**Kick-off memo: walking elephant kit**

Our dealers sell metal building kits to schools, clubs and parents. They want an animal that walks. We will make a screw-together metal elephant robot kit that walks on legs and is steered from a phone. Plan for 3,000 a year. Dealers need a shelf price near €220, so parts and packing labour must stay under €80 a kit.

What it must do:

- Walk at 30 mm/s or more on desks and hard indoor floors, turn both ways, and climb an 8° ramp.
- Step over 1.5 mm floor joints, even when its own joints have all their play.
- Run for 3 hours at an average of 4 W from a 9 V supply of ordinary household cells. A child must be able to change them without a tool.
- Keep its trunk in whatever pose a child gives it.

What it must withstand:

- Children will hold a leg while it walks. Nothing may burn or break.
- They will pick it up by the front. The trunk and face must take 20 N up or down with no lasting bend.
- It has to pass EN 71-1 and EN IEC 62115.

Limits:

- 300 mm long, 180 mm wide and 200 mm high in any pose or at any point of a step.
- 1.1 kg with cells.

What it must fit:

- Our kit system: M4 screws, with holes on an 8 mm grid.
- Toy bricks, with studs of 4.8 mm at 8 mm pitch somewhere on its back.
- Our sensors, which have 6P6C modular plugs. It should take at least two.
- Our programming lead, which is USB type B.

The buyer builds it at a table with a cross-head driver and small spanners. Dealers handle spares, so a worn part must come off without taking the whole animal apart.

Processes and suppliers are open.

## Design

**Feet before anything else**

Walking decides the layout. With one foot per corner, lifting a foot leaves three, and the body must shift its weight before each step. That takes several driven joints per leg, and a dozen servos would use up much of the €80. I put two feet at each corner instead, so that one carries while the other swings. All eight can then be driven by one crank a side, and two motors steer by turning at different speeds.

At each corner one strip, the rocker, turns on a fixed hip screw. Its short end is a foot and its long end carries the knee of a second strip, the leg, whose long end is the other foot. A drive bar from the crank pin moves the top of the leg, and a guide link from the hip steers the bar. Rocker and leg can be the same piece: nine holes, with arms of 24 and 40 mm and a 45° bend. That makes 24,000 a year of one shape, which pays for a blanking tool.

The hips stand 112 mm apart, 32 mm below the crank axis. The throw is 9 mm. The guide link is 33 mm, slightly longer than the rocker's 32 mm arm. I estimate that the returning foot then lifts 3.4 mm, or 1.9 mm with all pivot play taken up. One turn carries the body about 28 mm.

**What the crank has to give**

I take the mass as 0.85 kg. Lifting the body needs an estimated 0.033 N m at each crank, and 0.045 N m on a 10° slope, before friction. A bought 180-size motor in a 1:120 TT gearbox gives 0.12 N m at 90 rpm, more than 2.5 times the need on that slope; the surplus is there for friction. At 28 mm a turn that is 1.5 × 28 = 42 mm/s.

A held leg is the harder case. Stall torque is 0.4 N m, so with the crank square to the load the pin sees 0.4 / 0.009 = 44 N, and more near the crank's dead points. The outer bar pushes 4.85 mm beyond the pin's shoulder. On a 4.1 mm steel journal with an M2.5 thread inside, that is about 37 MPa. I estimate 86 MPa in the gearbox shaft, more than acetal bears, so I specify the steel-shaft version with metal gears.

The bar is a lever: 48 mm from pin to guide and 24 mm on to the leg. With the pin's force square to the bar, the leg's top gets 44 × 48 / 24 = 88 N and the guide 132 N. The strip is loaded more as a rocker, when that foot is held: the leg passes the 88 N on to the knee, and 88 N × 32 mm at the rocker's hip hole gives 110 MPa in a strip 8.4 wide and 2.5 thick. The aluminium yields near 190 MPa.

The crank disc is acetal, moulded round the pin. The shaft's flats turn it and an end screw only keeps it on. Both bars share the pin, so the rear legs stand on a 3.5 mm spacer, which lets the rear bar pass outside the front one. Nylon washers part the strips, and lock nuts leave the pivots free.

**A body from sheet**

Steel would be cheap and strong, but the structure holds about 0.4 kg of aluminium. In steel it would weigh nearly 1.2 kg, over the limit by itself. I use 5052-H32, which folds well: 1.5 mm for the body, 2 mm for the head brackets, 2.5 mm for strips and 3 mm for the neck foot.

The chassis is a folded tray, 88 mm wide, with flanges 37 mm deep. The gearmotors bolt inside the flanges and the leg posts outside. Large pieces are laser-cut and folded, since 3,000 a year does not pay for large dies. Small repeated strips and brackets are blanked. All this sheet is tumbled to take off sharp edges, then anodised.

Side panels cover the cranks. Their outer faces are 146 mm apart, which leaves 2.85 mm between a panel and the screw at the top of each rear leg. A hard squeeze could close that gap, so a 25 mm stop, screwed to each panel near its rear end, rests on the rear post. It stays 6 mm clear of the drive bar.

**A head that children will pull**

The head hangs well ahead of the chassis. With the trunk stretched forward its tip is about 164 mm ahead of the crank, 108 mm beyond the front neck screws. There 20 N makes 2.2 N m. Across the neck foot two holes leave 16 × 3 mm, which gives 90 MPa. The neck plate is worse: three holes leave 11.8 × 2.5 mm, and 20 N at 79 mm gives about 130 MPa. Both stay under yield. The foot runs 28 mm back from its front screws, under the chassis top, so that its heel takes the tipping load when the trunk is pushed down. When it is pulled up, the foot bears on the chassis's front edge and its screws take the load.

The trunk is three nested channels. Motors in it would cost money and the brief only asks for poses, so its pivots hold by friction. The screws of the lower two pass through aluminium sleeves, so they clamp on solid metal and don't bow the flanges. The webs act as stops.

**Twelve watt-hours and no screwdriver**

4 W for 3 hours is 12 Wh. A 9 V block holds roughly a third of that. Six AA cells in series give 9 V and need 2 Wh each. They lie side by side in a drawer that pulls out to the rear once the barrel plug is out and a latch is pressed. A screwed hatch would be simpler but needs a tool.

Case, drawer and cover are moulded ABS. The lid is polycarbonate, because its power button is a tongue that has to flex. It carries 4.8 mm studs on the 8 mm grid. Four M4 × 40 screws hold lid, cover and case to clinch nuts in the chassis; the rear two end above the motors, where no spanner reaches.

The board carries the phone's radio, a motor bridge, the USB type B socket and four modular ports. Three take sensors. The fourth feeds both motors and has an offset latch, so the plugs can't be swapped. The flat motor lead loops round the tail, is held to the rear wall by a clip pressed into one of its holes, and splits to a keyed plug at each motor. The battery lead lies in channels under the drawer. The pack has its own resettable fuse, and so does each motor, tripping from 0.7 A against a stall current of about 1 A. Stall current falls with the voltage, though: below 9 × 0.7 = 6.3 V a held motor can heat up without tripping its fuse. So the board also measures each motor's current, and cuts off a motor that for one second draws over 0.6 of the stall current at the voltage it is given: 0.6 A at 9 V, 0.4 A at 6 V. Rated torque takes 0.3 A.

**Building and repair**

Each hip screw is clamped to its post before the post goes on, while a driver still reaches its head. Then come neck foot, controller, gearmotors and cranks. Each corner's linkage is built on the table and hung on hip and pin. The head follows, then the plugs, the panels with their stops, and last the motor lead's clip. For a worn leg, the builder removes one panel (two screws), the hip nut and the crank pin's screw. A front corner also needs the rear corner on that side taken off first, since its bar lies outside on the same pin.

**Check against the memo**

- Size: met. About 266 mm of the 300 allowed with trunk forward and a rear foot fully back, 158 mm of 180 over the ears, and 169 mm high, or about 176 mm of 200 at the top of a step.
- Mass: 0.85 kg estimated against 1.1 kg; to be weighed.
- Speed, steering from the phone and ramp: to be tested. Speed works out at 42 mm/s and torque suffices for 10°. The feet are anodised aluminium with no rubber, so grip may set the limit on a smooth ramp. At 8° they need a friction coefficient of tan 8° = 0.14; if they slip, rubber tips must be added.
- Floor joints: to be tested. The 1.9 mm estimate passes the 1.5 mm asked, but thick carpet and grass are beyond it.
- 9 V: met. 4 W and 3 hours: to be tested, as 2 Wh is close to what an alkaline AA gives at this load.
- Cells without a tool: met, but the motor lead hangs behind the drawer and has to be pushed aside first.
- Trunk pose: to be tested; the nuts will need drawing up as the washers wear.
- Held leg: to be tested. The stall cut-off guards the motors where their fuses don't trip. The rear hip screws are the weak spot. A guide's 132 N acts 8.25 mm beyond the clamping nut, about 360 MPa at the M4 thread root from this force alone, and a plain screw may bend there. It is a cheap spare, but all hip screws are class 8.8, which yields near 640 MPa. That leaves 640 - 360 = 280 MPa for the rocker's force, or about 175 N at 4.85 mm beyond the nut, and the test must include that force. Before it, the rocker's force and the rise of all these loads near the crank's dead points have to be worked out.
- 20 N on trunk and face: to be tested. The neck works out at about 130 MPa, but that sum leaves out the chassis top, which is only 1.5 mm thick. Its bending must be calculated for both directions, and the top stiffened if it would yield.
- Toy standards: to be tested. The stops keep a squeeze on the panels' rear ends from closing the gap to the legs. A hard press on a panel's lower edge can still tilt it inward, so the test must press there too. The nut at the leg's top still passes the panel's rear edge at every turn, so the test must also show whether it can nip a finger. If either fails, the panels need a second stop lower down or a longer rear edge. The drive bar rises from about 13 mm below each stop to less than 7 mm at every turn and could nip one there, so the stop must be moved away from the bar or shielded, and the test must cover that gap too.
- Studs, USB and sensor ports: met, with three sensor ports for the two asked.
- M4 screws on an 8 mm grid: missed in places. The gearmotors take M3 and M2.5 screws, the crank pins M2.5 and the board 2.2 mm ones. The guide links (8.25 mm pitch), the sides of the trunk (7.5 mm) and the head frame's tusk and trunk holes leave the grid. The trunk and head frame must move onto it, their stops worked out anew. Will the buyer accept the rest, which motors, cranks, board and foot lift need?
- Hand-tool build: met, provided that the clinch nuts and shoulder washers come pressed in and the board and battery drawer come soldered. The rest is screws, nuts, plugs, a latch and a clip that is pressed in by hand. A tie in its place would have a tail to snip off with scissors.
- Spares: met for the legs, cranks and gearmotors; at most one side's panel and linkages come off, and for a gearmotor its crank.
- €80: not costed; parts and packing labour must be priced before release. Two motors, one leg shape used eight times, blanked small parts and laser-cut large ones serve it.

**Not yet on the grid**

In the model that follows, the trunk and head frame haven't moved onto the grid yet. That move, the buyer's answer on the other parts and the changes, sums and tests above hold up its release.

design.py (build123d, millimetres) builds the pieces and their assembly, and ends with product, the parts list, where each made piece names the folder of its shop programs. Its other words: bodies: what moves as one, the first standing still; joins: how the copies of a body hold; joints: a tree, each at 0 in the pose drawn; stops: copies that meet at the end of a range; loops: pins that close a linkage; followers: pushed along until they touch; cables: drawn only; order: each copy with the way it comes from, and how far; show: about six seconds of the product at work; limbs: a latch, tab or flap that bends as part of its piece; yearly: how many are made in a year; spec: the ratings, loads, sizes and flows of such a product; drives: what moves each axis; balances: it walks, flies, swims or balances. Part 1 of 2:

FILE: design.py
"""Eight-legged elephant walker: a screw-together kit of anodised aluminium sheet.

x runs forward, y to the robot's left, z up. One gearmotor a side turns a crank. Two drive bars
on its pin, each steered by a guide link, work the leg and the rocker at the front and rear corner.
"""

from collections import defaultdict
from functools import cache
from math import atan2, cos, degrees, hypot, radians, sin, sqrt, tan

from build123d import *


# The kit's standard
GRID = 8
HOLE = 4.2  # M4 screws and toy-brick pins
MARGIN = 4.2  # from the last hole to the edge
SHEET = 1.5
BRACKET = 2  # the gauge of the brackets in the head
STRIP = 2.5
STRIP_BEND = 45
WASHER, WASHER_BORE = 0.8, 4.3
SPACER, LONG_SPACER = 3.5, 6.4
NUT, LOCK_NUT, NUT_FLATS = 3.2, 5, 7
PLAY = 0.1  # between the layers of a pivot

# Chassis
CHASSIS_L, CHASSIS_W, CHASSIS_DEEP = 120, 88, 37
CHASSIS_STEP_X, CHASSIS_STEP_DEEP = 44.5, 17
WINDOW_L, WINDOW_W = 64, 54
REAR_WALL_X, REAR_WALL_W, REAR_WALL_DEEP, REAR_LIP = -65, 48.4, 36, 12
CLINCH_HOLE = 5.4  # self-clinching nuts take the controller's screws, two of which end above the motors
POST_X, POST_ROWS = 48, 9
POST_SCREWS = {1: [(56, 8), (40, 32)], -1: [(56, 8), (40, 8)]}  # front, rear: from the middle, below the top

# Linkage
HIP_X, HIP_DEEP, CRANK_DEEP = 56, 56, 24
THROW = 9
BAR_HOLES, BAR_GUIDE, BAR_LEG = 11, 6 * GRID, 9 * GRID
GUIDE, GUIDE_HOLES = 33, 5  # longer than the rocker's arm: the returning foot lifts 3.4, and 1.9 with the play of all pivots
GUIDE_EYE, BUSH_HOLE = 9.6, 5.2  # a shoulder washer is pressed into the guide link at the hip
LEG_SHORT, LEG_LONG, ROCKER = 3 * GRID, 5 * GRID, 4 * GRID
CRANK_ANGLE = {"right": 220, "left": 200}  # upward from straight ahead
LAYER = STRIP + WASHER + PLAY

# Gearmotor: 180 motor in a TT gearbox, shaft 5.4 with flats of 3.7, two M3 holes 17.5 apart
GEARBOX_NOSE, GEARBOX_TAIL, GEARBOX_H, GEARBOX_W = 11.2, -25.8, 22.4, 18.8
CAN_START, CAN_END, CAN_D, CAN_FLATS, END_BOARD = -35, -58.5, 20.4, 15.4, 1
PH_Z, PH_L, PH_W, PH_H, PH_WALL, PH_IN, PH_OUT, PH_PITCH = -6, 6, 5.9, 4.5, 0.5, 4.8, 2, 2  # keyed two-pole PH socket and plug
MOTOR_SCREW_X, MOTOR_SCREW_APART, MOTOR_SCREW_HOLE = -20.6, 17.5, 3.4
MOTOR_PIP_X = -11
SHAFT_D, SHAFT_FLATS, SHAFT_OUT, SHAFT_HOLE = 5.4, 3.7, 9, 8

# Crank: an acetal disc, moulded round the knurled root of a steel pin. One M2.5 screw keeps it on the shaft, another the bars on the pin
DISC_D, DISC_T, HUB_D, HUB_L, HUB_FLOOR = 28, 2.5, 8.6, 6, 1.5
BOSS_D, BOSS_OUT, BOSS_BACK, BOSS_RIB = 8.6, 3.5, 3, 4  # round the pin, ahead of the disc and behind it
PIN_D, PIN_L, PIN_CHAMFER = 4.1, 6.2, 0.3
PIN_ROOT_D, PIN_ROOT_L, PIN_GROOVE_D, PIN_GROOVE_W, PIN_GROOVE_Z = 5, 8, 4, 1.5, -5.5
CRANK_THREAD, CRANK_PITCH, CRANK_SCREW_L, CRANK_SCREW_HOLE = 2.5, 0.45, 6, 2.9
TAP_DEEP, TAP_DRILL, DRILL_DEEP, DRILL_POINT, TAP_MOUTH = 7, 2.05, 8.5, 118, 2.8

# Side panel
PANEL_Y, PANEL_HOLES, PANEL_HOLE_X, PANEL_SCREW_X = 73, 11, -56, (-16, 0)  # it clears the rear leg's top screw, side play included
PANEL_REAR, PANEL_SHOULDER, PANEL_FRONT = -64, 30.5, 67.5
PANEL_DEEP, PANEL_CLIP_X, PANEL_CLIP_DEEP, PANEL_NOSE_DEEP = 60.5, -33, 34.5, 37
PANEL_TOP, PANEL_BEND, PANEL_BEND_R, PANEL_ROW_DEEP = 26.5, 35, 3, 7.5
PANEL_STOP = PANEL_Y - SHEET - CHASSIS_W / 2 - STRIP  # from the panel to the rear post
BRACKET_SCREW_X = (-24, 8)

# Neck and head: u forward and w up from where the neck foot's face crosses the chassis top, both nodding with the head
NECK_X, NOD = 83, 10
NECK_ROW, NECK_ROWS = 10, 6
FOOT_T, FOOT_R = 3, 4
FOOT_HEEL_X, FOOT_SCREWS = (48, 40, 32), [(56, -GRID), (56, GRID), (48, 0)]
FOOT_DROP = (SHEET + FOOT_T) / cos(radians(NOD))  # the neck foot lies under the chassis top
FRAME_W, FRAME_ROW = 44, 42
CROWN_U, CROWN_W, CROWN_HOLES = -9.5, 58, 5  # its rear row of holes, its underside
FACE_U, FACE_SLOPE, FACE_W, FACE_TOP, FACE_L, FACE_TAB = 29.5, 45, 48, 3.3, 58, 24.4
CHEEK_BEND, CHEEK_R = 60, 2.5
CHEEK = [(0, 7.7, 2), (-12, 22, 5), (0.5, 37.5, 6), (31.5, 37.5, 7), (FACE_L, 10, 6)]  # down the face, back from it, radius
EAR_SCREW_U, EAR_BEND, EAR_FOOT, EAR_ARM = 19.5, 45, 8, 16
EAR = [(-MARGIN, -16, 8), (31.5, -60, 12), (61, -29.5, 14), (61, 35.5, 15), (14, 35.5, 14), (-MARGIN, 17.5, 8)]  # from its middle hole
TUSK_U, TUSK_W, TUSK_DROP, TUSK_ARM, TUSK_ANGLE = 31, 21, 2 * GRID, 2 * GRID, 61

# Trunk: width, web ahead of the pivot, length above and below it, angle forward from the plumb line
TRUNK_U, TRUNK_W, TRUNK_STOP, FRAME_NOSE, HANGER_AHEAD, HANGER_TONGUE = 40, 18, 8, 5.6, 10.5, 24
HANGER_W = FRAME_W + 2 * (BRACKET + WASHER)
SLEEVE_D, SLEEVE_WALL = 7, 1
TRUNK_SCREW_DEEP, TRUNK_ROOT_L, TRUNK_PITCH = 17, 40, 7.5
TRUNK_NEST = 2 * (SHEET + WASHER)
TRUNK_ROOT = (32, 19.5, 27.2, 6, 0)
TRUNK_MIDDLE = (TRUNK_ROOT[0] - TRUNK_NEST, 15, 11, 28, 13)
TRUNK_TIP = (TRUNK_MIDDLE[0] - TRUNK_NEST, 11, 9, 26.7, 30)

# Controller and battery case, about their common middle
CONTROL_X, CONTROL_L, CONTROL_W, CONTROL_R = -8, 104, 72, 4
COLUMN_X, COLUMN_Y, COLUMN_D, COLUMN_HOLE = 48, 32, 8, 4.5
WALL, RIB, ROOT_R, DRAFT = 1.8, 1.3, 0.5, 1
CASE_H, CASE_BELT, CASE_RIB_X = 21.5, 10, (-33, -16.5, 0, 16.5, 33)
CELL_D, CELL_L, CELL_PITCH, CELLS = 14.3, 50.3, 15, 6  # IEC LR6
SPRING_FOOT, SPRING_TIP, SPRING_WIRE, SPRING_FREE, SPRING_L = 8, 4.5, 0.6, 6.3, 2.5  # 8.4 N on this cell, 6 N on the shortest LR6
CONTACT_T, CONTACT_W, CONTACT_H, TAB_W, TAB_L = 0.3, 10.4, 14, 3, 4
LIP_GAP, LIP_T, LIP_H, CONTACT_SLOT = 8.4, 0.65, 10, 0.35  # a cell's pip reaches its plate between two lips, its flat end does not
TRAY_WALL, TRAY_H, TRAY_RUNNER, TRAY_PLAY = 1.4, 16.5, 1.6, 0.3  # the cells lie in a drawer that pulls out to the rear
TRAY_ROOM_L, TRAY_ROOM_W = CELLS * CELL_PITCH, CELL_L + SPRING_L + 2 * CONTACT_T
TRAY_Z = WALL + TRAY_RUNNER + TRAY_WALL
CASE_ROOM_L, CASE_ROOM_W = TRAY_ROOM_L + 2 * (TRAY_WALL + TRAY_PLAY), TRAY_ROOM_W + 2 * (TRAY_WALL + TRAY_PLAY)
PUSH_Y, PUSH_W, NOTCH_W, RIDGE_H, GRIP_Y, GRIP_L, MARK_Y, MARK_DEEP = 13.3, 12.4, 40, 4, 12, 7, 22.5, 0.3
LATCH_ROOT, LATCH_END, LATCH_W, LATCH_SLIT, LATCH_BARB = -28, -55, 12, 1.2, 0.8  # 4 N on its end lets the drawer go
LEAD_Y, LEAD_RIB, FUSE_L, FUSE_STRAP = (-8.5, -10.7), 1, 19, 4  # the battery lead's channels and its fuse, under the drawer
TAPPING_PILOT = 1.7
COVER_T, BOARD_LIFT, BOARD_T = 2, 2.5, 1.6
BOARD_L, BOARD_W, BOARD_NOTCH, BOARD_HOLE = 98, 67, (43, 27), 2.4
BOARD_SCREWS = [(x, s * y) for x, y in ((-43, 22.5), (36, 20)) for s in (-1, 1)]
BOARD_RESTS = [(-7, -17), (-7, 17), (13, 0)]
BOARD_TOP = BOARD_LIFT + BOARD_T
LID_DECK, LID_H, LID_REAR, LID_NOSE, LID_NOTCH = 7.5, 29, -51.6, 50.5, (-43, 27.5)
LID_ROWS = [  # x, half width, shoulder height, half width of the top, height
    (-14, 35.4, 19.5, 26, LID_H), (-1, 35.4, 19.6, 25.5, 28.5), (12, 35, 18.6, 24, 27.2),
    (25, 33, 15.6, 21, 24.5), (38, 28, 11.8, 16.5, 20.3), (51, 19, 9, 10, 13.5),
]
STUD_D, STUD_H, STUD_CORE, STUD_X, STUD_Y = 4.8, 1.8, 2.2, -36, 16  # toy-brick studs on the 8 mm grid
BUTTON_X, BUTTON_ROOT, BUTTON_END, BUTTON_W, BUTTON_R, BUTTON_SLIT = 22, -16, 29, 16, 2.4, 1.2
LID_GROOVE = 0.4  # the button's slits run on to the rear as grooves
SWITCH_BODY, SWITCH_H, SWITCH_TRAVEL = 11.5, 17.5, 2.5
BUTTON_GAP, BUTTON_SWING = 0.3, 4.1  # over the switch at rest; degrees to the end of its stroke
PORT_X, PORT_MOUTH, PORT_W, PORT_DEEP, PORT_H = (-15, 1), 32.8, 12.2, 13, 13  # 6P6C modular jack
PLUG_W, PLUG_H, PLUG_IN, PLUG_OUT, PLUG_Z = 9.65, 6.6, 9, 5, 5.5  # 6P6C modular plug
PORT_LATCH, MOTOR_LATCH = (0, 6.2), (-2.9, 3.9)  # middle and width of the latch's slot: the motor port is an MMJ, keyed against the others
REAR_MOUTH, POWER_Y, USB_Y, REAR_SOCKET_H = -49, -11, 8, 11
POWER_W, POWER_AXIS, USB_W = 9, 6.5, 12  # barrel jack 5.5 x 2.1, USB type B
PEG_HOLE, PEG_APART, PEG_BACK, USB_PEG_BACK = 2.3, 12, 6, 10.3  # the sockets' legs in the board
POWER_TAG_BACK, POWER_TAGS = 13.7, [(0, 0, 90), (-6, 0, 90), (-3, -4.7, 0)]  # the barrel jack's flat tags
BATTERY_CORE, MOTOR_CORE = 1.3, 1
CLIP_DEEP, CLIP_W, CLIP_T = 2 * GRID, 5, 1.2  # the motor lead's clip on the rear wall
COLUMNS = [(x, y) for x in (-COLUMN_X, COLUMN_X) for y in (-COLUMN_Y, COLUMN_Y)]


def polar(length, angle):
    return Vector(length * cos(radians(angle)), length * sin(radians(angle)))


def heading(start, end):
    return degrees(atan2(end.Y - start.Y, end.X - start.X))


def meeting(a, from_a, b, from_b, hand):
    """Where two links from a and b meet, to the left of the line a-b if hand is 1."""
    span = (b - a).length
    along = (from_a**2 - from_b**2 + span**2) / (2 * span)
    return a + polar(along, heading(a, b)) + polar(hand * sqrt(from_a**2 - along**2), heading(a, b) + 90)


def linkage(side, end):
    """The pivots and feet of one corner in side view, from the top of the chassis. end: 1 front, -1 rear."""
    pin = Vector(0, -CRANK_DEEP) + polar(THROW, CRANK_ANGLE[side])
    hip = Vector(end * HIP_X, -HIP_DEEP)
    guide = meeting(pin, BAR_GUIDE, hip, GUIDE, end)
    top = pin + polar(BAR_LEG, heading(pin, guide))
    knee = meeting(top, LEG_SHORT, hip, ROCKER, end)
    heel = knee + polar(LEG_LONG, heading(knee, hip))
    return dict(pin=pin, hip=hip, guide=guide, top=top, knee=knee, heel=heel,
                leg_foot=knee + polar(LEG_LONG, heading(top, knee) - end * STRIP_BEND),
                rocker_foot=heel + polar(LEG_SHORT, heading(knee, hip) + end * STRIP_BEND))


SIDES, ENDS = {"right": -1, "left": 1}, {"front": 1, "rear": -1}
CHASSIS_Z = MARGIN - min(linkage(s, e)[f].Y for s in SIDES for e in ENDS.values() for f in ("leg_foot", "rocker_foot"))


# Sketches and sheet-metal features

def outline(plane, corners, holes=(), d=HOLE):
    """A flat shape from its corners (x, y) or (x, y, radius), with round holes."""
    clockwise = sum(a[0] * b[1] - a[1] * b[0] for a, b in zip(corners, [*corners[1:], corners[0]])) < 0
    with BuildSketch(plane) as sketch:
        with BuildLine():
            Polyline(*[c[:2] for c in corners[::-1 if clockwise else 1]], close=True)
        make_face()
        for x, y, radius in (c for c in corners if len(c) == 3):
            fillet(sketch.vertices().sort_by_distance((x, y, 0))[0], radius)
        if holes:
            with Locations(*holes):
                Circle(d / 2, mode=Mode.SUBTRACT)
    return sketch.sketch


def oblong(x0, x1, y0, y1, radius):
    return [(x0, y0, radius), (x1, y0, radius), (x1, y1, radius), (x0, y1, radius)]


def both_sides(half):
    """The corners of an outline that is symmetric about its y axis."""
    return [*half, *((-c[0], *c[1:]) for c in reversed(half))]


def left_and_right(half):
    """The same about its x axis."""
    return [*half, *((c[0], -c[1], *c[2:]) for c in reversed(half))]


def row(count, first=None, pitch=GRID):
    first = -(count - 1) * pitch / 2 if first is None else first
    return [first + k * pitch for k in range(count)]


def grid(xs, ys):
    return [(x, y) for x in xs for y in ys]


def setback(angle=90, thick=SHEET, radius=SHEET):
    """From the sharp outer corner of a bend to where the sheet is flat again."""
    return (radius + thick) * tan(radians(angle / 2))


def bend(face, corner, toward, span, angle=90, thick=SHEET, radius=SHEET):
    """Adds a bend to the sheet whose outer side is face, and gives the outer side of the flange.

    corner lies on the sharp outer edge, toward is the way out over it, span its reach along that edge.
    On the flange, x runs along the edge and y away from it.
    """
    out = face.x_dir * toward[0] + face.y_dir * toward[1]
    edge = Plane(face.from_local_coords(corner), x_dir=out.cross(face.z_dir), z_dir=face.z_dir)
    start = -setback(angle, thick, radius)
    with BuildSketch(Plane(edge.from_local_coords((sum(span) / 2, start, thick / 2)), x_dir=edge.x_dir, z_dir=out)) as section:
        Rectangle(span[1] - span[0], thick)
    revolve(section.sketch, Axis(edge.from_local_coords((0, start, radius + thick)), edge.x_dir), angle)
    return Plane(edge.origin, x_dir=edge.x_dir, z_dir=edge.z_dir.rotate(Axis((0, 0, 0), edge.x_dir), angle))


def roots(part, z):
    """The edges where ribs and bosses meet the level face at z."""
    face = max((f for f in part.faces().filter_by(Plane.XY) if abs(f.center().Z - z) < 0.01), key=lambda f: f.area)
    return [edge for wire in face.inner_wires() for edge in wire.edges()]


def double_d(plane, d, flats):
    with BuildSketch(plane) as sketch:
        Circle(d / 2)
        Rectangle(d, flats, mode=Mode.INTERSECT)
    return sketch.sketch


FACING_DOWN = Plane((0, 0, 0), x_dir=(1, 0, 0), z_dir=(0, 0, -1))
FACING_BACK = Plane((0, 0, 0), x_dir=(0, -1, 0), z_dir=(-1, 0, 0))  # its y is up
FACING_AHEAD = Plane.YZ
FLAT, BRACKET_FLAT = setback(), setback(90, BRACKET, BRACKET)


# Chassis and flanks

def make_chassis():
    nose, side, rear = CHASSIS_L / 2, CHASSIS_W / 2, REAR_WALL_W / 2
    with BuildPart() as chassis:
        half = [(nose, side - FLAT), (-nose, side - FLAT), (REAR_WALL_X + FLAT, side - FLAT - 2)]
        clinches = [(CONTROL_X + x, y) for x, y in COLUMNS]
        holes = [(x, y) for x, y in grid(row(15), row(9)) if abs(x - CONTROL_X) > WINDOW_L / 2 or abs(y) > WINDOW_W / 2]
        extrude(outline(FACING_DOWN, left_and_right(half), holes), SHEET)
        with BuildSketch(FACING_DOWN):
            with Locations(*clinches):
                Circle(CLINCH_HOLE / 2)
        extrude(amount=SHEET, mode=Mode.SUBTRACT)
        window = oblong(CONTROL_X - WINDOW_L / 2, CONTROL_X + WINDOW_L / 2, -WINDOW_W / 2, WINDOW_W / 2, 3)
        extrude(outline(FACING_DOWN, window), SHEET, mode=Mode.SUBTRACT)
        for hand in (1, -1):
            flange = bend(FACING_DOWN, (0, hand * side), (0, hand), (-nose, nose))
            edge = [(nose, FLAT), (nose, CHASSIS_STEP_DEEP, 2), (CHASSIS_STEP_X, CHASSIS_STEP_DEEP, 2), (CHASSIS_STEP_X, CHASSIS_DEEP, 2),
                    (2, CHASSIS_DEEP, 1), (2, CHASSIS_DEEP - 4, 1.5)]
            holes = grid([s * x for s in (1, -1) for x in row(3, POST_X - GRID)], [GRID]) + grid((POST_X - GRID, GRID - POST_X), row(3, 2 * GRID))
            holes += grid([hand * x for x in BRACKET_SCREW_X], [GRID]) + grid((MOTOR_PIP_X, -MOTOR_PIP_X), [CRANK_DEEP])
            extrude(outline(flange, both_sides(edge), holes), SHEET)
            with BuildSketch(flange):
                with Locations((0, CRANK_DEEP)):
                    Circle(SHAFT_HOLE / 2)
                    with GridLocations(2 * abs(MOTOR_SCREW_X), MOTOR_SCREW_APART, 2, 2):
                        Circle(MOTOR_SCREW_HOLE / 2)
            extrude(amount=SHEET, mode=Mode.SUBTRACT)
        wall = bend(FACING_DOWN, (REAR_WALL_X, 0), (-1, 0), (-rear, rear))
        extrude(outline(wall, both_sides([(rear, FLAT), (rear, REAR_WALL_DEEP - FLAT)]), grid(row(6), row(2, 2 * GRID))), SHEET)
        lip = bend(wall, (0, REAR_WALL_DEEP), (0, 1), (-rear, rear))
        extrude(outline(lip, both_sides([(rear, FLAT), (rear, REAR_LIP, 2)])), SHEET)
    return chassis.part


def hole_plate(columns, rows, thick, radius):
    xs, ys = row(columns), row(rows)
    with BuildPart() as plate:
        extrude(outline(Plane.XY, oblong(xs[0] - MARGIN, xs[-1] + MARGIN, ys[0] - MARGIN, ys[-1] + MARGIN, radius), grid(xs, ys)), thick)
    return plate.part


def make_post():
    return hole_plate(3, POST_ROWS, STRIP, 1.5)


def make_panel_bracket():
    span, drop = PANEL_Y - SHEET - CHASSIS_W / 2, GRID + MARGIN
    middle = sum(PANEL_SCREW_X) / 2
    inner, outer = BRACKET_SCREW_X[1] - middle + MARGIN, PANEL_SCREW_X[1] - middle + MARGIN
    with BuildPart() as bracket:
        web = [(inner, FLAT), (inner, GRID, 2), (outer, span - GRID, 2), (outer, span - FLAT)]
        extrude(outline(FACING_DOWN, both_sides(web)), SHEET)
        for y, way, half, holes in ((0, -1, inner, row(5)), (span, 1, outer, row(3))):
            flange = bend(FACING_DOWN, (0, y), (0, way), (-half, half))
            extrude(outline(flange, both_sides([(half, FLAT), (half, drop, 2)]), grid(holes, [GRID])), SHEET)
    return bracket.part


@cache
def make_right_panel():
    face, start = Plane((0, 0, 0), x_dir=(-1, 0, 0), z_dir=(0, 1, 0)), setback(PANEL_BEND, radius=PANEL_BEND_R)
    corners = [(PANEL_REAR, start), (PANEL_REAR, PANEL_CLIP_DEEP, 16), (PANEL_CLIP_X, PANEL_DEEP, 16), (PANEL_FRONT, PANEL_DEEP, 9),
               (PANEL_FRONT, PANEL_NOSE_DEEP, 12), (PANEL_SHOULDER, start + 1.5, 3), (PANEL_SHOULDER, start)]
    with BuildPart() as panel:
        holes = [(-x, -PANEL_ROW_DEEP) for x in row(PANEL_HOLES, PANEL_HOLE_X)]
        extrude(outline(face, [(-c[0], -c[1], *c[2:]) for c in corners], holes), SHEET)
        top = bend(face, (0, 0), (0, 1), (-PANEL_SHOULDER, -PANEL_REAR), PANEL_BEND, radius=PANEL_BEND_R)
        extrude(outline(top, [(-PANEL_SHOULDER, start), (-PANEL_SHOULDER, PANEL_TOP, 8), (-PANEL_REAR, PANEL_TOP, 8), (-PANEL_REAR, start)]), SHEET)
    return panel.part


def make_left_panel():
    with BuildPart() as panel:
        add(make_right_panel())
        mirror(about=Plane.XZ, mode=Mode.REPLACE)
    return panel.part


# Linkage

def straight_strip(holes):
    """Round-ended, with its first hole on the origin."""
    length = (holes - 1) * GRID
    with BuildPart() as strip:
        with BuildSketch():
            with Locations((length / 2, 0)):
                SlotCenterToCenter(length, 2 * MARGIN)
                with GridLocations(GRID, GRID, holes, 1):
                    Circle(HOLE / 2, mode=Mode.SUBTRACT)
        extrude(amount=STRIP / 2, both=True)
    return strip.part


def cranked_strip(back, ahead):
    """The bend lies on the origin; one arm runs back along -x, the other turns to the right."""
    with BuildPart() as strip:
        with BuildSketch() as sketch:
            for length, angle in ((back, 180), (ahead, -STRIP_BEND)):
                with Locations(polar(length / 2, angle)):
                    SlotCenterToCenter(length, 2 * MARGIN, rotation=angle)
            fillet(sketch.vertices().sort_by_distance(polar(MARGIN, -90 - STRIP_BEND / 2))[0], 2)
            with Locations(*[polar(k, 180) for k in range(0, back + 1, GRID)], *[polar(k, -STRIP_BEND) for k in range(GRID, ahead + 1, GRID)]):
                Circle(HOLE / 2, mode=Mode.SUBTRACT)
        extrude(amount=STRIP / 2, both=True)
    return strip.part


def make_leg():
    return cranked_strip(LEG_SHORT, LEG_LONG)


def make_guide_link():
    """Its eye for the hip lies on the origin."""
    with BuildPart() as link:
        with BuildSketch() as sketch:
            with Locations((GUIDE / 2, 0)):
                SlotCenterToCenter(GUIDE, 2 * MARGIN)
            Circle(GUIDE_EYE / 2)
            fillet(sketch.vertices().filter_by_position(Axis.X, 0, GUIDE_EYE / 2, (False, False)), 4)
            with Locations(*grid(row(GUIDE_HOLES, 0, GUIDE / (GUIDE_HOLES - 1))[1:], [0])):
                Circle(HOLE / 2, mode=Mode.SUBTRACT)
            Circle(BUSH_HOLE / 2, mode=Mode.SUBTRACT)
        extrude(amount=STRIP / 2, both=True)
    return link.part


def make_drive_bar():
    xs = row(BAR_HOLES, 0)
    with BuildPart() as bar:
        extrude(outline(Plane.XY, oblong(-MARGIN, xs[-1] + MARGIN, -MARGIN, MARGIN, 1.5), grid(xs, [0])), STRIP / 2, both=True)
    return bar.part


def pin_blank():
    """The crank pin without its hole. The shoulder lies on z = 0, the journal above it and the knurled root below."""
    root, groove, journal = PIN_ROOT_D / 2, PIN_GROOVE_D / 2, PIN_D / 2
    section = [(0, -PIN_ROOT_L), (root, -PIN_ROOT_L), (root, PIN_GROOVE_Z), (groove, PIN_GROOVE_Z), (groove, PIN_GROOVE_Z + PIN_GROOVE_W),
               (root, PIN_GROOVE_Z + PIN_GROOVE_W), (root, 0), (journal, 0), (journal, PIN_L), (0, PIN_L)]
    with BuildPart() as pin:
        revolve(outline(Plane.XZ, section), Axis.Z)
        chamfer(pin.faces().sort_by(Axis.Z)[-1].edges(), PIN_CHAMFER)
    return pin.part


def make_crank_pin():
    thread, drill, mouth = CRANK_THREAD / 2, TAP_DRILL / 2, TAP_MOUTH / 2
    hole = [(0, 0), (mouth, 0), (thread, thread - mouth), (thread, -TAP_DEEP), (drill, -TAP_DEEP), (drill, -DRILL_DEEP),
            (0, -DRILL_DEEP - drill / tan(radians(DRILL_POINT / 2)))]
    with BuildPart() as pin:
        add(pin_blank())
        revolve(outline(Plane.XZ.shift_origin((0, 0, PIN_L)), hole), Axis.Z, mode=Mode.SUBTRACT)
    return pin.part


PIN_AT = Pos(THROW, 0, BOSS_OUT)


def make_crank_disc():
    """Its outer face lies on z = 0, with the hub behind it. The pin's boss stands out on both sides."""
    back = FACING_DOWN.offset(DISC_T)
    with BuildPart() as disc:
        with BuildSketch(FACING_DOWN):
            Circle(DISC_D / 2)
        extrude(amount=DISC_T, taper=DRAFT)
        for plane, x, d, height in ((back, 0, HUB_D, HUB_L), (back, THROW, BOSS_D, BOSS_BACK), (Plane.XY, THROW, BOSS_D, BOSS_OUT)):
            with BuildSketch(plane):
                with Locations((x, 0)):
                    Circle(d / 2)
            extrude(amount=height, taper=DRAFT)
        with BuildSketch(back):
            Rectangle(THROW, BOSS_RIB, align=(Align.MIN, Align.CENTER))
        extrude(amount=BOSS_BACK)
        fillet(roots(disc.part, 0) + roots(disc.part, -DISC_T), ROOT_R)
        extrude(double_d(FACING_DOWN.offset(HUB_FLOOR), SHAFT_D + 0.1, SHAFT_FLATS + 0.1), DISC_T + HUB_L, mode=Mode.SUBTRACT)
        chamfer(disc.faces().sort_by(Axis.Z)[0].inner_wires()[0].edges(), 0.3)
        with BuildSketch(FACING_DOWN):
            Circle(CRANK_SCREW_HOLE / 2)
            with PolarLocations(THROW, 3, start_angle=90, angular_range=270):
                Circle(HOLE / 2)
        extrude(amount=DISC_T, mode=Mode.SUBTRACT)
        add(PIN_AT * pin_blank(), mode=Mode.SUBTRACT)
    return disc.part


# Neck and head

def angle_bracket(first, second, angle=90):
    """Three holes wide. first, second: the hole rows of the two legs, from the outer corner. The first leg runs along -x on z = 0."""
    half, start = GRID + MARGIN, setback(angle, BRACKET, BRACKET)
    base = Plane((0, 0, 0), x_dir=(0, 1, 0), z_dir=(0, 0, 1))
    with BuildPart() as bracket:
        for face, rows in ((base, first), (bend(base, (0, 0), (0, -1), (-half, half), angle, BRACKET, BRACKET), second)):
            extrude(outline(face, both_sides([(half, start), (half, rows[-1] + MARGIN, 2)]), grid(row(3), rows)), BRACKET)
    return bracket.part


def make_neck_foot():
    """The origin lies on its outer corner."""
    half, start, corner = GRID + MARGIN, setback(90 - NOD, FOOT_T, FOOT_R), NECK_X - FOOT_DROP * sin(radians(NOD))
    base, rows = Plane((0, 0, 0), x_dir=(0, 1, 0), z_dir=(0, 0, 1)), row(2, FOOT_DROP + NECK_ROW)
    holes = [(y, corner - x) for x, y in sorted({*FOOT_SCREWS, *grid(FOOT_HEEL_X, row(3))})]  # the arm ahead of the screws is solid
    with BuildPart() as foot:
        extrude(outline(base, both_sides([(half, start), (half, corner - FOOT_HEEL_X[-1] + MARGIN, 2)]), holes), FOOT_T)
        upright = bend(base, (0, 0), (0, -1), (-half, half), 90 - NOD, FOOT_T, FOOT_R)
        extrude(outline(upright, both_sides([(half, start), (half, rows[-1] + MARGIN, 2)]), grid(row(3), rows)), FOOT_T)
    return foot.part


def make_neck_plate():
    return hole_plate(3, NECK_ROWS, STRIP, 1.5)


def make_crown_angle():
    return angle_bracket([-CROWN_U], [CROWN_W - FRAME_ROW])


def make_ear_bracket():
    return angle_bracket([EAR_FOOT], [EAR_ARM], EAR_BEND)


def make_crown_plate():
    return hole_plate(CROWN_HOLES, CROWN_HOLES, BRACKET, 4)


def make_head_frame():
    """A channel that opens forward; its web lies on x = 0, and z is w."""
    low, high = FRAME_ROW - GRID - MARGIN, FRAME_ROW + GRID + MARGIN
    ear, tusk, trunk = EAR_SCREW_U - STRIP, TUSK_U - STRIP, TRUNK_U - STRIP
    corners = [(BRACKET_FLAT, low), (GRID, low, 4), (tusk - 5, TRUNK_W - TRUNK_STOP, 4), (trunk + FRAME_NOSE, TRUNK_W - TRUNK_STOP, 1),
               (trunk + FRAME_NOSE, TRUNK_W + TRUNK_STOP, 1), (ear + 6, high, 4), (BRACKET_FLAT, high)]
    holes = grid([ear], row(3, FRAME_ROW - GRID)) + grid([ear + GRID], row(2, FRAME_ROW - GRID)) + [(tusk, TUSK_W), (trunk, TRUNK_W)]
    with BuildPart() as frame:
        half = FRAME_W / 2
        extrude(outline(FACING_AHEAD, both_sides([(half - BRACKET_FLAT, low), (half - BRACKET_FLAT, high)]), grid(row(3), row(3, FRAME_ROW - GRID))), BRACKET)
        for hand in (1, -1):
            flange = bend(FACING_AHEAD, (hand * half, 0), (hand, 0), sorted((-hand * low, -hand * high)), 90, BRACKET, BRACKET)
            extrude(outline(flange, [(-hand * c[1], c[0], *c[2:]) for c in corners], [(-hand * w, u) for u, w in holes]), BRACKET)
    return frame.part


def make_head_shell():
    """The origin lies on the corner between the face and the tab under the crown plate."""
    down = Vector(cos(radians(FACE_SLOPE)), 0, -sin(radians(FACE_SLOPE)))
    face = Plane((0, 0, 0), x_dir=(0, 1, 0), z_dir=Vector(0, 1, 0).cross(down))  # its y runs down the face
    start, tab_start, tab = setback(CHEEK_BEND, radius=CHEEK_R), setback(FACE_SLOPE), FACE_TAB / 2
    half, chin = FACE_W / 2, FACE_TOP + FACE_L
    with BuildPart() as shell:
        extrude(outline(face, both_sides([(tab, tab_start), (tab, FACE_TOP, 1), (half - start, FACE_TOP), (half - start, chin)])), SHEET)
        for hand in (1, -1):
            cheek = bend(face, (hand * half, FACE_TOP), (hand, 0), sorted((0, -hand * FACE_L)), CHEEK_BEND, radius=CHEEK_R)
            extrude(outline(cheek, [(0, start), *((-hand * a, b, r) for a, b, r in CHEEK), (-hand * FACE_L, start)]), SHEET)
        top = bend(face, (0, 0), (0, -1), (-tab, tab), FACE_SLOPE)
        first = FACE_U - row(CROWN_HOLES, CROWN_U)[-1]
        extrude(outline(top, both_sides([(tab, tab_start), (tab, first + GRID + MARGIN, 2)]), grid(row(3), row(2, first))), SHEET)
    return shell.part


def make_ear():
    with BuildPart() as ear:
        extrude(outline(Plane.XY, EAR, grid([0], row(3))), SHEET / 2, both=True)
    return ear.part


def make_tusk():
    return cranked_strip(TUSK_ARM, TUSK_ARM)


def make_tusk_hanger():
    return straight_strip(TUSK_DROP // GRID + 1)


# Trunk: each channel hangs from a pivot on its y axis, with its web toward +x

def channel(width, ahead, web, side, holes, web_holes=(), thick=SHEET):
    """web: half of the web's outline (y, z). side and holes: the flange (x, z), from the top of the web to its foot."""
    face = FACING_BACK.offset(-ahead)
    with BuildPart() as part:
        extrude(outline(face, both_sides(web), web_holes), thick)
        for hand in (1, -1):
            flange = bend(face, (hand * width / 2, 0), (hand, 0), sorted((-hand * side[0][1], -hand * side[-1][1])), 90, thick, thick)
            extrude(outline(flange, [(-hand * c[1], ahead - c[0], *c[2:]) for c in side], [(-hand * z, ahead - x) for x, z in holes]), thick)
    return part.part


def make_trunk_hanger():
    half, back, high, tongue = HANGER_W / 2 - BRACKET_FLAT, HANGER_AHEAD - BRACKET_FLAT, TRUNK_STOP + 2, HANGER_TONGUE / 2
    web = [(half, high), (half, -high), (tongue, -high, 2), (tongue, -TRUNK_SCREW_DEEP - MARGIN, 3)]
    side = [(back, high), (0, high, 3), (-MARGIN, MARGIN, 3), (-MARGIN, -MARGIN, 3), (0, -high, 3), (back, -high)]
    return channel(HANGER_W, HANGER_AHEAD, web, side, [(0, 0)], [(0, -TRUNK_SCREW_DEEP)], BRACKET)


def make_trunk_root():
    """Its origin is the pivot of the middle segment."""
    width, ahead, above, below, _ = TRUNK_ROOT
    side = [(ahead - FLAT, above), (-MARGIN, above, 4), (-MARGIN, -below, 3), (ahead - FLAT, -below)]
    web = [(width / 2 - FLAT, above), (width / 2 - FLAT, -below)]
    return channel(width, ahead, web, side, grid([0], row(4, 0, TRUNK_PITCH)), [(0, TRUNK_ROOT_L - TRUNK_SCREW_DEEP)])


def trunk_segment(width, ahead, above, below, _):
    side = [(ahead - FLAT, above), (ahead - 2 * FLAT, above, 2), (-MARGIN, MARGIN - 1, 3), (-MARGIN, -below, 3), (ahead - FLAT, -below)]
    return channel(width, ahead, [(width / 2 - FLAT, above), (width / 2 - FLAT, -below)], side, grid([0], row(4, 0, -TRUNK_PITCH)))


def make_trunk_middle():
    return trunk_segment(*TRUNK_MIDDLE)


def make_trunk_tip():
    return trunk_segment(*TRUNK_TIP)


def sleeve_length(segment):
    return segment[0] - 2 * (SHEET + PLAY)


def make_middle_sleeve():  # the pivot screw draws the flanges onto it, and so clamps through solid metal
    return make_ring(SLEEVE_D, SLEEVE_D - 2 * SLEEVE_WALL, sleeve_length(TRUNK_MIDDLE))


def make_tip_sleeve():
    return make_ring(SLEEVE_D, SLEEVE_D - 2 * SLEEVE_WALL, sleeve_length(TRUNK_TIP))


# Battery case and controller

CELL_X = row(CELLS, pitch=CELL_PITCH)
CELL_PLUS = [(-1) ** k for k in range(CELLS)]  # the wall that each cell's plus end points to
# Each contact: its middle, the wall that it stands on, and how many cells it touches. The cells lie in series.
CONTACTS = [*((x, 1, 2) for x in row(3, pitch=2 * CELL_PITCH)), *((x, -1, 2) for x in row(2, pitch=2 * CELL_PITCH)), (CELL_X[0], -1, 1), (CELL_X[-1], -1, 1)]


def control_plan(plane, inset=0):
    return outline(plane, oblong(inset - CONTROL_L / 2, CONTROL_L / 2 - inset, inset - CONTROL_W / 2, CONTROL_W / 2 - inset, CONTROL_R - inset))


def column_holes(plane):
    with BuildSketch(plane) as holes:
        with Locations(*COLUMNS):
            Circle(COLUMN_HOLE / 2)
    return holes.sketch


def case_room():
    """The drawer's room, open at the top and the rear."""
    with BuildPart() as room:
        plan = oblong(-CONTROL_L, CASE_ROOM_L / 2, -CASE_ROOM_W / 2, CASE_ROOM_W / 2, 1)
        extrude(outline(Plane.XY.offset(WALL), plan), CASE_H, taper=-DRAFT / 2)
    return room.part


def make_battery_case():
    belt = Plane.XY.offset(CASE_BELT)
    room_x, room_y, skin = CASE_ROOM_L / 2, CASE_ROOM_W / 2, WALL + 0.3
    with BuildPart() as case:
        for height in (CASE_H - CASE_BELT, -CASE_BELT):
            way = (0, 0, height)
            extrude(outline(belt, oblong(-room_x - skin, room_x + skin, -room_y - skin, room_y + skin, 2.5)), abs(height), dir=way, taper=DRAFT)
            with BuildSketch(belt):
                with Locations(*COLUMNS):
                    Circle(COLUMN_D / 2)
                with Locations(*grid(CASE_RIB_X, [0])):
                    Rectangle(RIB + 0.3, CONTROL_W - 3)
            extrude(amount=abs(height), dir=way, taper=DRAFT)
        with BuildSketch(belt):
            Rectangle(2 * COLUMN_X, CONTROL_W - 2)
        extrude(amount=RIB / 2, both=True)
        add(case_room(), mode=Mode.SUBTRACT)
        for height in (CASE_H - CASE_BELT, -CASE_BELT):
            extrude(column_holes(belt), abs(height), dir=(0, 0, height), taper=-0.6 * DRAFT, mode=Mode.SUBTRACT)
        # The latch: a tongue that rises out of the floor, so that it can be pressed down, with a barb behind the drawer
        with BuildSketch():
            with Locations((LATCH_ROOT, 0)):
                Rectangle(LATCH_ROOT - LATCH_END, LATCH_W + 2 * LATCH_SLIT, align=(Align.MAX, Align.CENTER))
        extrude(amount=WALL, mode=Mode.SUBTRACT)
        back, barb = WALL + TRAY_RUNNER - 0.2, WALL + TRAY_RUNNER + LATCH_BARB
        tongue = [(LATCH_ROOT, 0), (LATCH_ROOT, WALL), (-room_x, back), (-room_x, barb), (-room_x - 1, barb), (-room_x - 3.5, back),
                  (LATCH_END, back), (LATCH_END, back - 1.2)]
        extrude(outline(Plane.XZ, tongue), LATCH_W / 2, both=True)
    return case.part


def make_battery_tray():
    """The drawer. The cells lie on z = 0; runners, the lead's channels and the contacts' tabs lie under the floor."""
    room_x, room_y, under = TRAY_ROOM_L / 2, TRAY_ROOM_W / 2, FACING_DOWN.offset(TRAY_WALL)  # under's y is to the right
    end, side, sole = room_x + TRAY_WALL, room_y + TRAY_WALL, Plane.XY.offset(-TRAY_WALL)
    with BuildPart() as tray:
        extrude(outline(sole, oblong(-end, end, -side, side, 1.5)), TRAY_WALL + TRAY_H, taper=DRAFT / 2)
        # A hooked fin to pull it by
        tip, far = -room_x - GRIP_L, GRIP_Y + TRAY_WALL
        hook = [(-room_x, GRIP_Y), (-room_x, far), (tip, far), (tip, far + 4), (tip - TRAY_WALL, far + 4), (tip - TRAY_WALL, GRIP_Y, TRAY_WALL)]
        extrude(outline(sole, hook), TRAY_H - 2, taper=DRAFT / 2)
        extrude(outline(Plane.XY, oblong(-room_x, room_x, -room_y, room_y, 0.5)), TRAY_H, taper=-DRAFT / 2, mode=Mode.SUBTRACT)
        # A notch for a finger in the front wall
        with BuildSketch(Plane.XY.offset(RIDGE_H)):
            with Locations((end, 0)):
                Rectangle(4 * TRAY_WALL, NOTCH_W)
        extrude(amount=TRAY_H, taper=-3 * DRAFT, mode=Mode.SUBTRACT)
        # Ridges between the cells, and at their ends blocks with lips that take the contacts by their edges
        with BuildSketch():
            with GridLocations(CELL_PITCH, 1, CELLS - 1, 1):
                Rectangle(TRAY_WALL, TRAY_ROOM_W - 1)
        extrude(amount=RIDGE_H, taper=DRAFT)
        for y, width, depth in ((room_y - 0.2, CELL_PITCH - CONTACT_W - 0.3, 1), (room_y - CONTACT_SLOT - LIP_T / 2, CELL_PITCH - LIP_GAP, LIP_T)):
            with BuildSketch():
                with GridLocations(CELL_PITCH, 2 * y, CELLS + 1, 2):
                    Rectangle(width, depth)
                Rectangle(TRAY_ROOM_L + 1, 2 * side, mode=Mode.INTERSECT)
            extrude(amount=LIP_H, taper=DRAFT / 2)
        # Slots for the contacts' tabs, and under each cell a hole to push it out by
        with BuildSketch():
            with GridLocations(CELL_PITCH, TRAY_ROOM_W - 1, CELLS, 2):
                Rectangle(TAB_W + 0.3, 1)
            with Locations(*grid(CELL_X, [PUSH_Y])):
                RectangleRounded(PUSH_W, PUSH_W, 3)
        extrude(amount=-TRAY_WALL, mode=Mode.SUBTRACT)
        # Each cell's outline and poles, sunk in the floor
        with BuildSketch():
            for x, plus in zip(CELL_X, CELL_PLUS):
                with Locations((x, -6)):
                    Rectangle(7, 15)
                    with Locations((0, 8 * plus)):
                        Rectangle(3, 2)
                with Locations((x, MARK_Y), (x, -MARK_Y)):
                    Rectangle(4, 1)
                with Locations((x, plus * MARK_Y)):
                    Rectangle(1, 4)
        extrude(amount=-MARK_DEEP, mode=Mode.SUBTRACT)
        # Runners, and the ribs that grip the two cores of the lead
        apart = LEAD_Y[0] - LEAD_Y[1]
        with BuildSketch(under):
            with GridLocations(1, TRAY_ROOM_W + TRAY_WALL, 1, 2):
                Rectangle(TRAY_ROOM_L - 1, TRAY_WALL - 0.2)
            for y, to in zip(row(3, -LEAD_Y[0] - apart / 2, apart), (CELL_X[-1] - 5, CELL_X[-1] - 5, CELL_X[0] + 1)):
                with Locations((-end, y)):
                    Rectangle(end + to, LEAD_RIB, align=(Align.MIN, Align.CENTER))
        extrude(amount=TRAY_RUNNER)
    return tray.part


def cell_contact(cells, folded=True):
    """Stands on z = 0 with its back on y = 0: a leg for each cell, with a tab that goes through the drawer's floor and is folded under it."""
    face = Plane((0, 0, 0), x_dir=(1, 0, 0), z_dir=(0, 1, 0))  # its y is down
    legs, leg, tab, start = row(cells, pitch=CELL_PITCH), CONTACT_W / 2, TAB_W / 2, setback(90, CONTACT_T, CONTACT_T)
    corner, arch = TRAY_WALL + CONTACT_T, -LIP_H - 0.3
    tip = (corner - start,) if folded else (corner + TAB_L - 2 * start + radians(90) * 1.5 * CONTACT_T, 0.5)
    corners = [(legs[-1] + leg, -CONTACT_H, 1), (legs[0] - leg, -CONTACT_H, 1)]
    for x in legs:
        corners += [(x - leg, arch, 0.5)] * (x != legs[0])
        corners += [(x - leg, 0, 0.5), (x - tab, 0), (x - tab, *tip), (x + tab, *tip), (x + tab, 0), (x + leg, 0, 0.5)]
        corners += [(x + leg, arch, 0.5)] * (x != legs[-1])
    with BuildPart() as contact:
        extrude(outline(face, corners), CONTACT_T)
        for x in legs * folded:
            fold = bend(face, (x, corner), (0, 1), (-tab, tab), 90, CONTACT_T, CONTACT_T)
            extrude(outline(fold, both_sides([(tab, start), (tab, TAB_L, 0.5)])), CONTACT_T)
    return contact.part


def make_bridge_contact():
    return cell_contact(2)


def make_terminal_contact():
    return cell_contact(1)


def make_battery_cover():
    with BuildPart() as cover:
        extrude(control_plan(Plane.XY, 0.3), COVER_T, taper=DRAFT)
        # Ribs that keep the cells down
        with BuildSketch(FACING_DOWN):
            with GridLocations(1, 24, 1, 2):
                RectangleRounded(TRAY_ROOM_L - 3, RIB, ROOT_R)
        extrude(amount=CASE_H - TRAY_Z - CELL_D - 0.5, taper=DRAFT)
        with BuildSketch(Plane.XY.offset(COVER_T)):
            with Locations(*BOARD_SCREWS):
                Circle(2.3)
        extrude(amount=BOARD_LIFT, taper=DRAFT)
        with BuildSketch(Plane.XY.offset(COVER_T)):
            with Locations(*BOARD_RESTS):
                Circle(1.2)
        extrude(amount=BOARD_LIFT, taper=DRAFT)
        fillet(roots(cover.part, 0) + roots(cover.part, COVER_T), ROOT_R)
        with BuildSketch():
            with Locations(*COLUMNS):
                Circle(COLUMN_HOLE / 2)
            with Locations(*BOARD_SCREWS):
                Circle(TAPPING_PILOT / 2)
        extrude(amount=CASE_H, both=True, mode=Mode.SUBTRACT)
    return cover.part


BOARD_EDGE = both_sides([(BOARD_NOTCH[0], -BOARD_W / 2, 1), (BOARD_NOTCH[0], -BOARD_NOTCH[1], 2), (BOARD_L / 2, -BOARD_NOTCH[1], 1),
                         (BOARD_L / 2, BOARD_NOTCH[1], 1), (*BOARD_NOTCH, 2), (BOARD_NOTCH[0], BOARD_W / 2, 1)])


def make_main_board():
    with BuildPart() as board:
        extrude(outline(Plane.XY, BOARD_EDGE, BOARD_SCREWS, BOARD_HOLE), BOARD_T)
        with BuildSketch():
            with Locations(*grid(PORT_X, (PEG_BACK - PORT_MOUTH, PORT_MOUTH - PEG_BACK))), GridLocations(PEG_APART, 1, 2, 1):
                Circle(PEG_HOLE / 2)
            with Locations((REAR_MOUTH + USB_PEG_BACK, USB_Y)), GridLocations(1, PEG_APART, 1, 2):
                Circle(PEG_HOLE / 2)
            for x, y, turn in POWER_TAGS:
                with Locations((REAR_MOUTH + POWER_TAG_BACK + x, POWER_Y + y)):
                    SlotOverall(3, 1, rotation=turn)
        extrude(amount=BOARD_T, mode=Mode.SUBTRACT)
    return board.part


@cache
def lid_body(inset):
    """The lid as a solid, its skin moved in by inset: a flat deck under a canopy that falls to the nose."""
    foot, lean = 5 - inset, tan(radians(1.5 * DRAFT))
    with BuildPart() as body:
        sections = []
        for k, (x, half, shoulder, top, high) in enumerate(LID_ROWS):
            before, after = LID_ROWS[max(k - 1, 0)], LID_ROWS[min(k + 1, len(LID_ROWS) - 1)]
            skin = inset * hypot(1, (after[4] - before[4]) / (after[0] - before[0])) if k else inset
            slope = atan2(high - shoulder, half - top)
            corners = [(half - skin + lean * (LID_DECK - foot), foot),
                       (half - skin - lean * (shoulder - LID_DECK), shoulder - skin * tan(radians(45) - slope / 2), 4 - skin),
                       (top - skin * tan(slope / 2), high - skin, 7 - skin)]
            sections.append(outline(Plane.YZ.offset(x), both_sides(corners)))
        loft(sections)
        extrude(sections[0], LID_ROWS[0][0] - LID_REAR + 1, dir=(-1, 0, 0))
        rear, nose = LID_REAR + inset, LID_NOSE - inset
        x, y = LID_NOTCH[0] + inset, LID_NOTCH[1] - inset
        plan = [(rear, y, 3 - inset), (x, y, 3.5 + inset), (x, CONTROL_W), (nose, CONTROL_W)]
        extrude(outline(Plane.XY, left_and_right(plan)), LID_H + 2, taper=DRAFT, mode=Mode.INTERSECT)
        extrude(control_plan(Plane.XY, inset), LID_DECK - inset, taper=DRAFT)
    return body.part

def lid_windows(facing):
    """The openings for the sockets in one wall of the lid: facing is right, left or rear."""
    if facing == "rear":
        plane = Plane((REAR_MOUTH + 1, 0, BOARD_TOP), x_dir=(0, -1, 0), z_dir=(-1, 0, 0))
        openings = [(-POWER_Y, POWER_W + 1, REAR_SOCKET_H + 0.5), (-USB_Y, USB_W + 0.6, REAR_SOCKET_H + 0.5)]
    else:
        side = SIDES[facing]
        plane = Plane((0, side * (PORT_MOUTH - 0.5), BOARD_TOP), x_dir=(-side, 0, 0), z_dir=(0, side, 0))
        openings = [(-side * x, PORT_W + 0.4, PORT_H) for x in PORT_X]
    with BuildSketch(plane) as windows:
        for x, width, height in openings:
            with Locations((x, height / 2)):
                RectangleRounded(width, height, 0.6)
    return windows.sketch


def lid_studs(d, height):
    with BuildSketch(Plane.XY.offset(height)) as studs:
        with Locations((STUD_X, -STUD_Y), (STUD_X, STUD_Y)), GridLocations(GRID, GRID, 4, 2):
            Circle(d / 2)
    return studs.sketch


def make_lid():
    with BuildPart() as lid:
        add(lid_body(0))
        add(lid_body(WALL), mode=Mode.SUBTRACT)
        with BuildSketch():
            with Locations(*COLUMNS):
                Circle(COLUMN_D / 2 - 0.4)
        extrude(amount=LID_DECK - WALL / 2, taper=-DRAFT)
        extrude(column_holes(FACING_DOWN.offset(-LID_DECK)), LID_DECK, taper=-DRAFT, mode=Mode.SUBTRACT)
        # Studs, cored from inside
        extrude(lid_studs(STUD_D, LID_H - WALL / 2), WALL / 2 + STUD_H)
        extrude(lid_studs(STUD_CORE, LID_H + STUD_H - RIB), -(WALL + STUD_H), mode=Mode.SUBTRACT)
        # The button: a tongue cut free on three sides, with a pad that rests over the switch
        with BuildSketch(Plane.XY.offset(LID_DECK)):
            with Locations((BUTTON_ROOT, 0)):
                for slit, mode in ((BUTTON_SLIT, Mode.ADD), (0, Mode.SUBTRACT)):
                    RectangleRounded(2 * (BUTTON_END - BUTTON_ROOT + slit), BUTTON_W + 2 * slit, BUTTON_R + slit, mode=mode)
                Rectangle(CONTROL_L, CONTROL_W, align=(Align.MIN, Align.CENTER), mode=Mode.INTERSECT)
        extrude(amount=LID_H, mode=Mode.SUBTRACT)
        with BuildSketch(Plane.XY.offset(LID_H - LID_GROOVE)):
            with Locations((BUTTON_ROOT, 0)), GridLocations(1, BUTTON_W + BUTTON_SLIT, 1, 2):
                Rectangle(CONTROL_L / 2, BUTTON_SLIT, align=(Align.MAX, Align.CENTER))
        extrude(amount=LID_GROOVE, mode=Mode.SUBTRACT)
        with BuildSketch(Plane.XY.offset(BOARD_TOP + SWITCH_H + BUTTON_GAP)):
            with Locations((BUTTON_X, 0)):
                Circle(1.2)
        extrude(amount=2.2, taper=-DRAFT)
        for facing in ("right", "left", "rear"):
            extrude(lid_windows(facing), 8, mode=Mode.SUBTRACT)
    return lid.part


# Bought parts

def make_screw(length, d=4, head_d=7.5, head_h=1.5):
    """Cross-recessed; the head bears on z = 0."""
    with BuildPart() as screw:
        Cylinder(head_d / 2, head_h, align=(Align.CENTER, Align.CENTER, Align.MIN))
        fillet(screw.edges().sort_by(Axis.Z)[-1], 0.55 * head_h)
        Cylinder(d / 2, length, align=(Align.CENTER, Align.CENTER, Align.MAX))
        for plane in (Plane.XZ, Plane.YZ):
            recess = both_sides([(0.52 * d, head_h), (0.15 * d, head_h - 0.5 * d)])
            extrude(outline(plane, recess), 0.11 * d, both=True, mode=Mode.SUBTRACT)
    return screw.part


def make_nut(d=4, flats=NUT_FLATS, height=NUT, collar=0):
    corner = flats / 2 / cos(radians(30))
    with BuildPart() as nut:
        with BuildSketch():
            RegularPolygon(corner, 6)
        extrude(amount=height)
        edge = 0.6 * (corner - flats / 2)
        section = [(d / 2, 0), (flats / 2 - 0.05, 0), (corner + 0.05, edge), (corner + 0.05, height - edge), (flats / 2 - 0.05, height), (d / 2, height)]
        revolve(outline(Plane.XZ, section), Axis.Z, mode=Mode.INTERSECT)
        if collar:
            revolve(outline(Plane.XZ, [(d / 2, height), (flats / 2 - 0.2, height), (flats / 2 - 0.2, height + collar, 0.6), (d / 2, height + collar)]), Axis.Z)
    return nut.part


def make_ring(outside, bore, length):
    with BuildPart() as ring:
        with BuildSketch():
            Circle(outside / 2)
            Circle(bore / 2, mode=Mode.SUBTRACT)
        extrude(amount=length)
    return ring.part


def make_shoulder_washer():
    """Its flange lies under z = 0."""
    bore, shank, flange = WASHER_BORE / 2, (BUSH_HOLE + 0.1) / 2, 9 / 2
    with BuildPart() as washer:
        revolve(outline(Plane.XZ, [(bore, -WASHER), (flange, -WASHER), (flange, 0), (shank, 0), (shank, STRIP - PLAY), (bore, STRIP - PLAY)]), Axis.Z)
    return washer.part


def make_clinch_nut():
    with BuildPart() as nut:
        revolve(outline(Plane.XZ, [(2, -0.9), (CLINCH_HOLE / 2, -0.9), (CLINCH_HOLE / 2, 0), (3.95, 0), (3.95, 2), (2, 2)]), Axis.Z)
    return nut.part


def make_cable_clip():
    """Its arm keeps four cores to a wall whose outer side lies on x = 0; its peg is pressed into the hole beside them."""
    room, back, end = 2 * MOTOR_CORE + 0.3, -MOTOR_CORE - CLIP_T, (GRID + CLIP_W) / 2
    corners = [(0, room), (0, end), (back, end, 1), (back, -room - CLIP_T, 1), (0, -room - CLIP_T), (0, -room), (-MOTOR_CORE, -room), (-MOTOR_CORE, room)]
    with BuildPart() as clip:
        extrude(outline(Plane.XY, corners), CLIP_W / 2, both=True)
        with BuildSketch(Plane.YZ):
            with Locations((GRID / 2, 0)):
                Circle((HOLE + 0.1) / 2)
        extrude(amount=SHEET + 1)
        chamfer(clip.faces().sort_by(Axis.X)[-1].edges(), 0.3)
    return clip.part


def make_cell():
    with BuildPart() as cell:
        section = [(0, 0), (CELL_D / 2, 0, 0.5), (CELL_D / 2, CELL_L - 1.2, 0.5), (2.55, CELL_L - 1.2), (2.55, CELL_L), (0, CELL_L)]
        revolve(outline(Plane.XZ, section), Axis.Z)
    return cell.part


def make_cell_spring():
    foot, tip = SPRING_FOOT / 2, SPRING_TIP / 2
    with BuildPart() as spring:
        revolve(outline(Plane.XZ, [(foot - SPRING_WIRE, 0), (foot, 0), (tip, SPRING_L), (tip - SPRING_WIRE, SPRING_L)]), Axis.Z)
    return spring.part


def make_pack_fuse():
    """Its straps run along x, their upper side on z = 0."""
    with BuildPart() as fuse:
        block(0, FUSE_L, FUSE_STRAP, -0.15, 0)
        block(4.5, FUSE_L - 4.5, 5, -0.7, CONTACT_T)
    return fuse.part


def motor_section(x):
    return Plane.YZ.offset(x).shift_origin((x, 0, -GEARBOX_W / 2))


def make_gearbox():
    """Its mounting face lies on z = 0, the output on the z axis, the motor toward -x."""
    half = GEARBOX_H / 2
    with BuildPart() as box:
        corners = [(GEARBOX_TAIL, -half), (GEARBOX_NOSE, -half, 4), (GEARBOX_NOSE, half, 4), (GEARBOX_TAIL, half)]
        extrude(outline(FACING_DOWN, corners, grid([MOTOR_SCREW_X], row(2, pitch=MOTOR_SCREW_APART)), 3.2), GEARBOX_W)
        extrude(double_d(motor_section(CAN_START), GEARBOX_H - 0.4, GEARBOX_W - 1.6), GEARBOX_TAIL - CAN_START)
        tab = [(GEARBOX_NOSE, -2.5), (GEARBOX_NOSE + 5, -2.5, 1), (GEARBOX_NOSE + 5, 2.5, 1), (GEARBOX_NOSE, 2.5)]
        extrude(outline(FACING_DOWN.offset(GEARBOX_W / 2), tab, [(GEARBOX_NOSE + 2.5, 0)], 2.8), 1.3, both=True)
        with BuildSketch():
            Circle(3.6)
            with Locations((MOTOR_PIP_X, 0)):
                Circle(1.9)
        extrude(amount=SHEET)
        Cylinder(SHAFT_D / 2 + 0.05, 2 * SHAFT_OUT, mode=Mode.SUBTRACT)
    return box.part


PH_AT = Pos(CAN_END - END_BOARD - PH_L, 0, PH_Z) * Rot(0, 0, 180)


def make_motor():
    mouth = PH_AT.position.X
    with BuildPart() as can:
        extrude(double_d(motor_section(CAN_END), CAN_D, CAN_FLATS), CAN_START - CAN_END)
        extrude(double_d(motor_section(CAN_END), CAN_D - 1.4, CAN_FLATS - 0.4), -END_BOARD)
        block(mouth, mouth + PH_L, PH_W, PH_Z - PH_H / 2, PH_Z + PH_H / 2)
        block(mouth, mouth + PH_IN, PH_W - 2 * PH_WALL - 0.06, PH_Z - PH_H / 2 + PH_WALL, PH_Z + PH_H / 2 - PH_WALL, Mode.SUBTRACT)
        block(mouth, mouth + PH_IN, 1.2, PH_Z, PH_Z + PH_H / 2, Mode.SUBTRACT)
    return can.part


def make_output_shaft():
    with BuildPart() as shaft:
        with Locations((0, 0, PLAY / 2)):
            Cylinder(SHAFT_D / 2, 2 * SHAFT_OUT - PLAY)
        with Locations((0, 0, SHEET)), GridLocations(1, SHAFT_FLATS + 2, 1, 2):
            Box(SHAFT_D, 2, SHAFT_OUT, align=(Align.CENTER, Align.CENTER, Align.MIN), mode=Mode.SUBTRACT)
        with Locations((0, 0, SHAFT_OUT)):
            Hole(CRANK_THREAD / 2, CRANK_SCREW_L)
    return shaft.part


def block(x0, x1, width, z0, z1, mode=Mode.ADD):
    with Locations((x0, 0, z0)):
        Box(x1 - x0, width, z1 - z0, align=(Align.MIN, Align.CENTER, Align.MIN), mode=mode)


# Sockets and plugs: the mouth lies on x = 0 and looks toward +x, the board on z = 0

def modular_jack(latch_y, latch_w):
    low, high = PLUG_Z - PLUG_H / 2, PLUG_Z + PLUG_H / 2
    with BuildPart() as jack:
        block(-PORT_DEEP, 0, PORT_W, 0, PORT_H)
        block(-PLUG_IN, 0, PLUG_W + 0.2, low - 0.1, high + 0.1, Mode.SUBTRACT)
        with Locations((0, latch_y)):
            block(-PLUG_IN, 0, latch_w, high, high + 2.1, Mode.SUBTRACT)
            block(-PLUG_IN, -1.2, latch_w, high, high + 2.9, Mode.SUBTRACT)
    return jack.part


def make_motor_plug():
    low, high = PLUG_Z - PLUG_H / 2, PLUG_Z + PLUG_H / 2
    latch = [(-PLUG_IN, high), (-PLUG_IN, high + 0.6), (-1.3, high + 2.5), (-1.3, high + 1.95), (PLUG_OUT, high + 2.05), (PLUG_OUT, high + 1.35),
             (-1.3, high + 1.25), (-PLUG_IN + 2, high + 0.3), (-PLUG_IN + 2, high)]
    with BuildPart() as plug:
        block(-PLUG_IN, PLUG_OUT, PLUG_W, low, high)
        extrude(outline(Plane.XZ.offset(-MOTOR_LATCH[0]), latch), MOTOR_LATCH[1] / 2 - 0.2, both=True)
    return plug.part
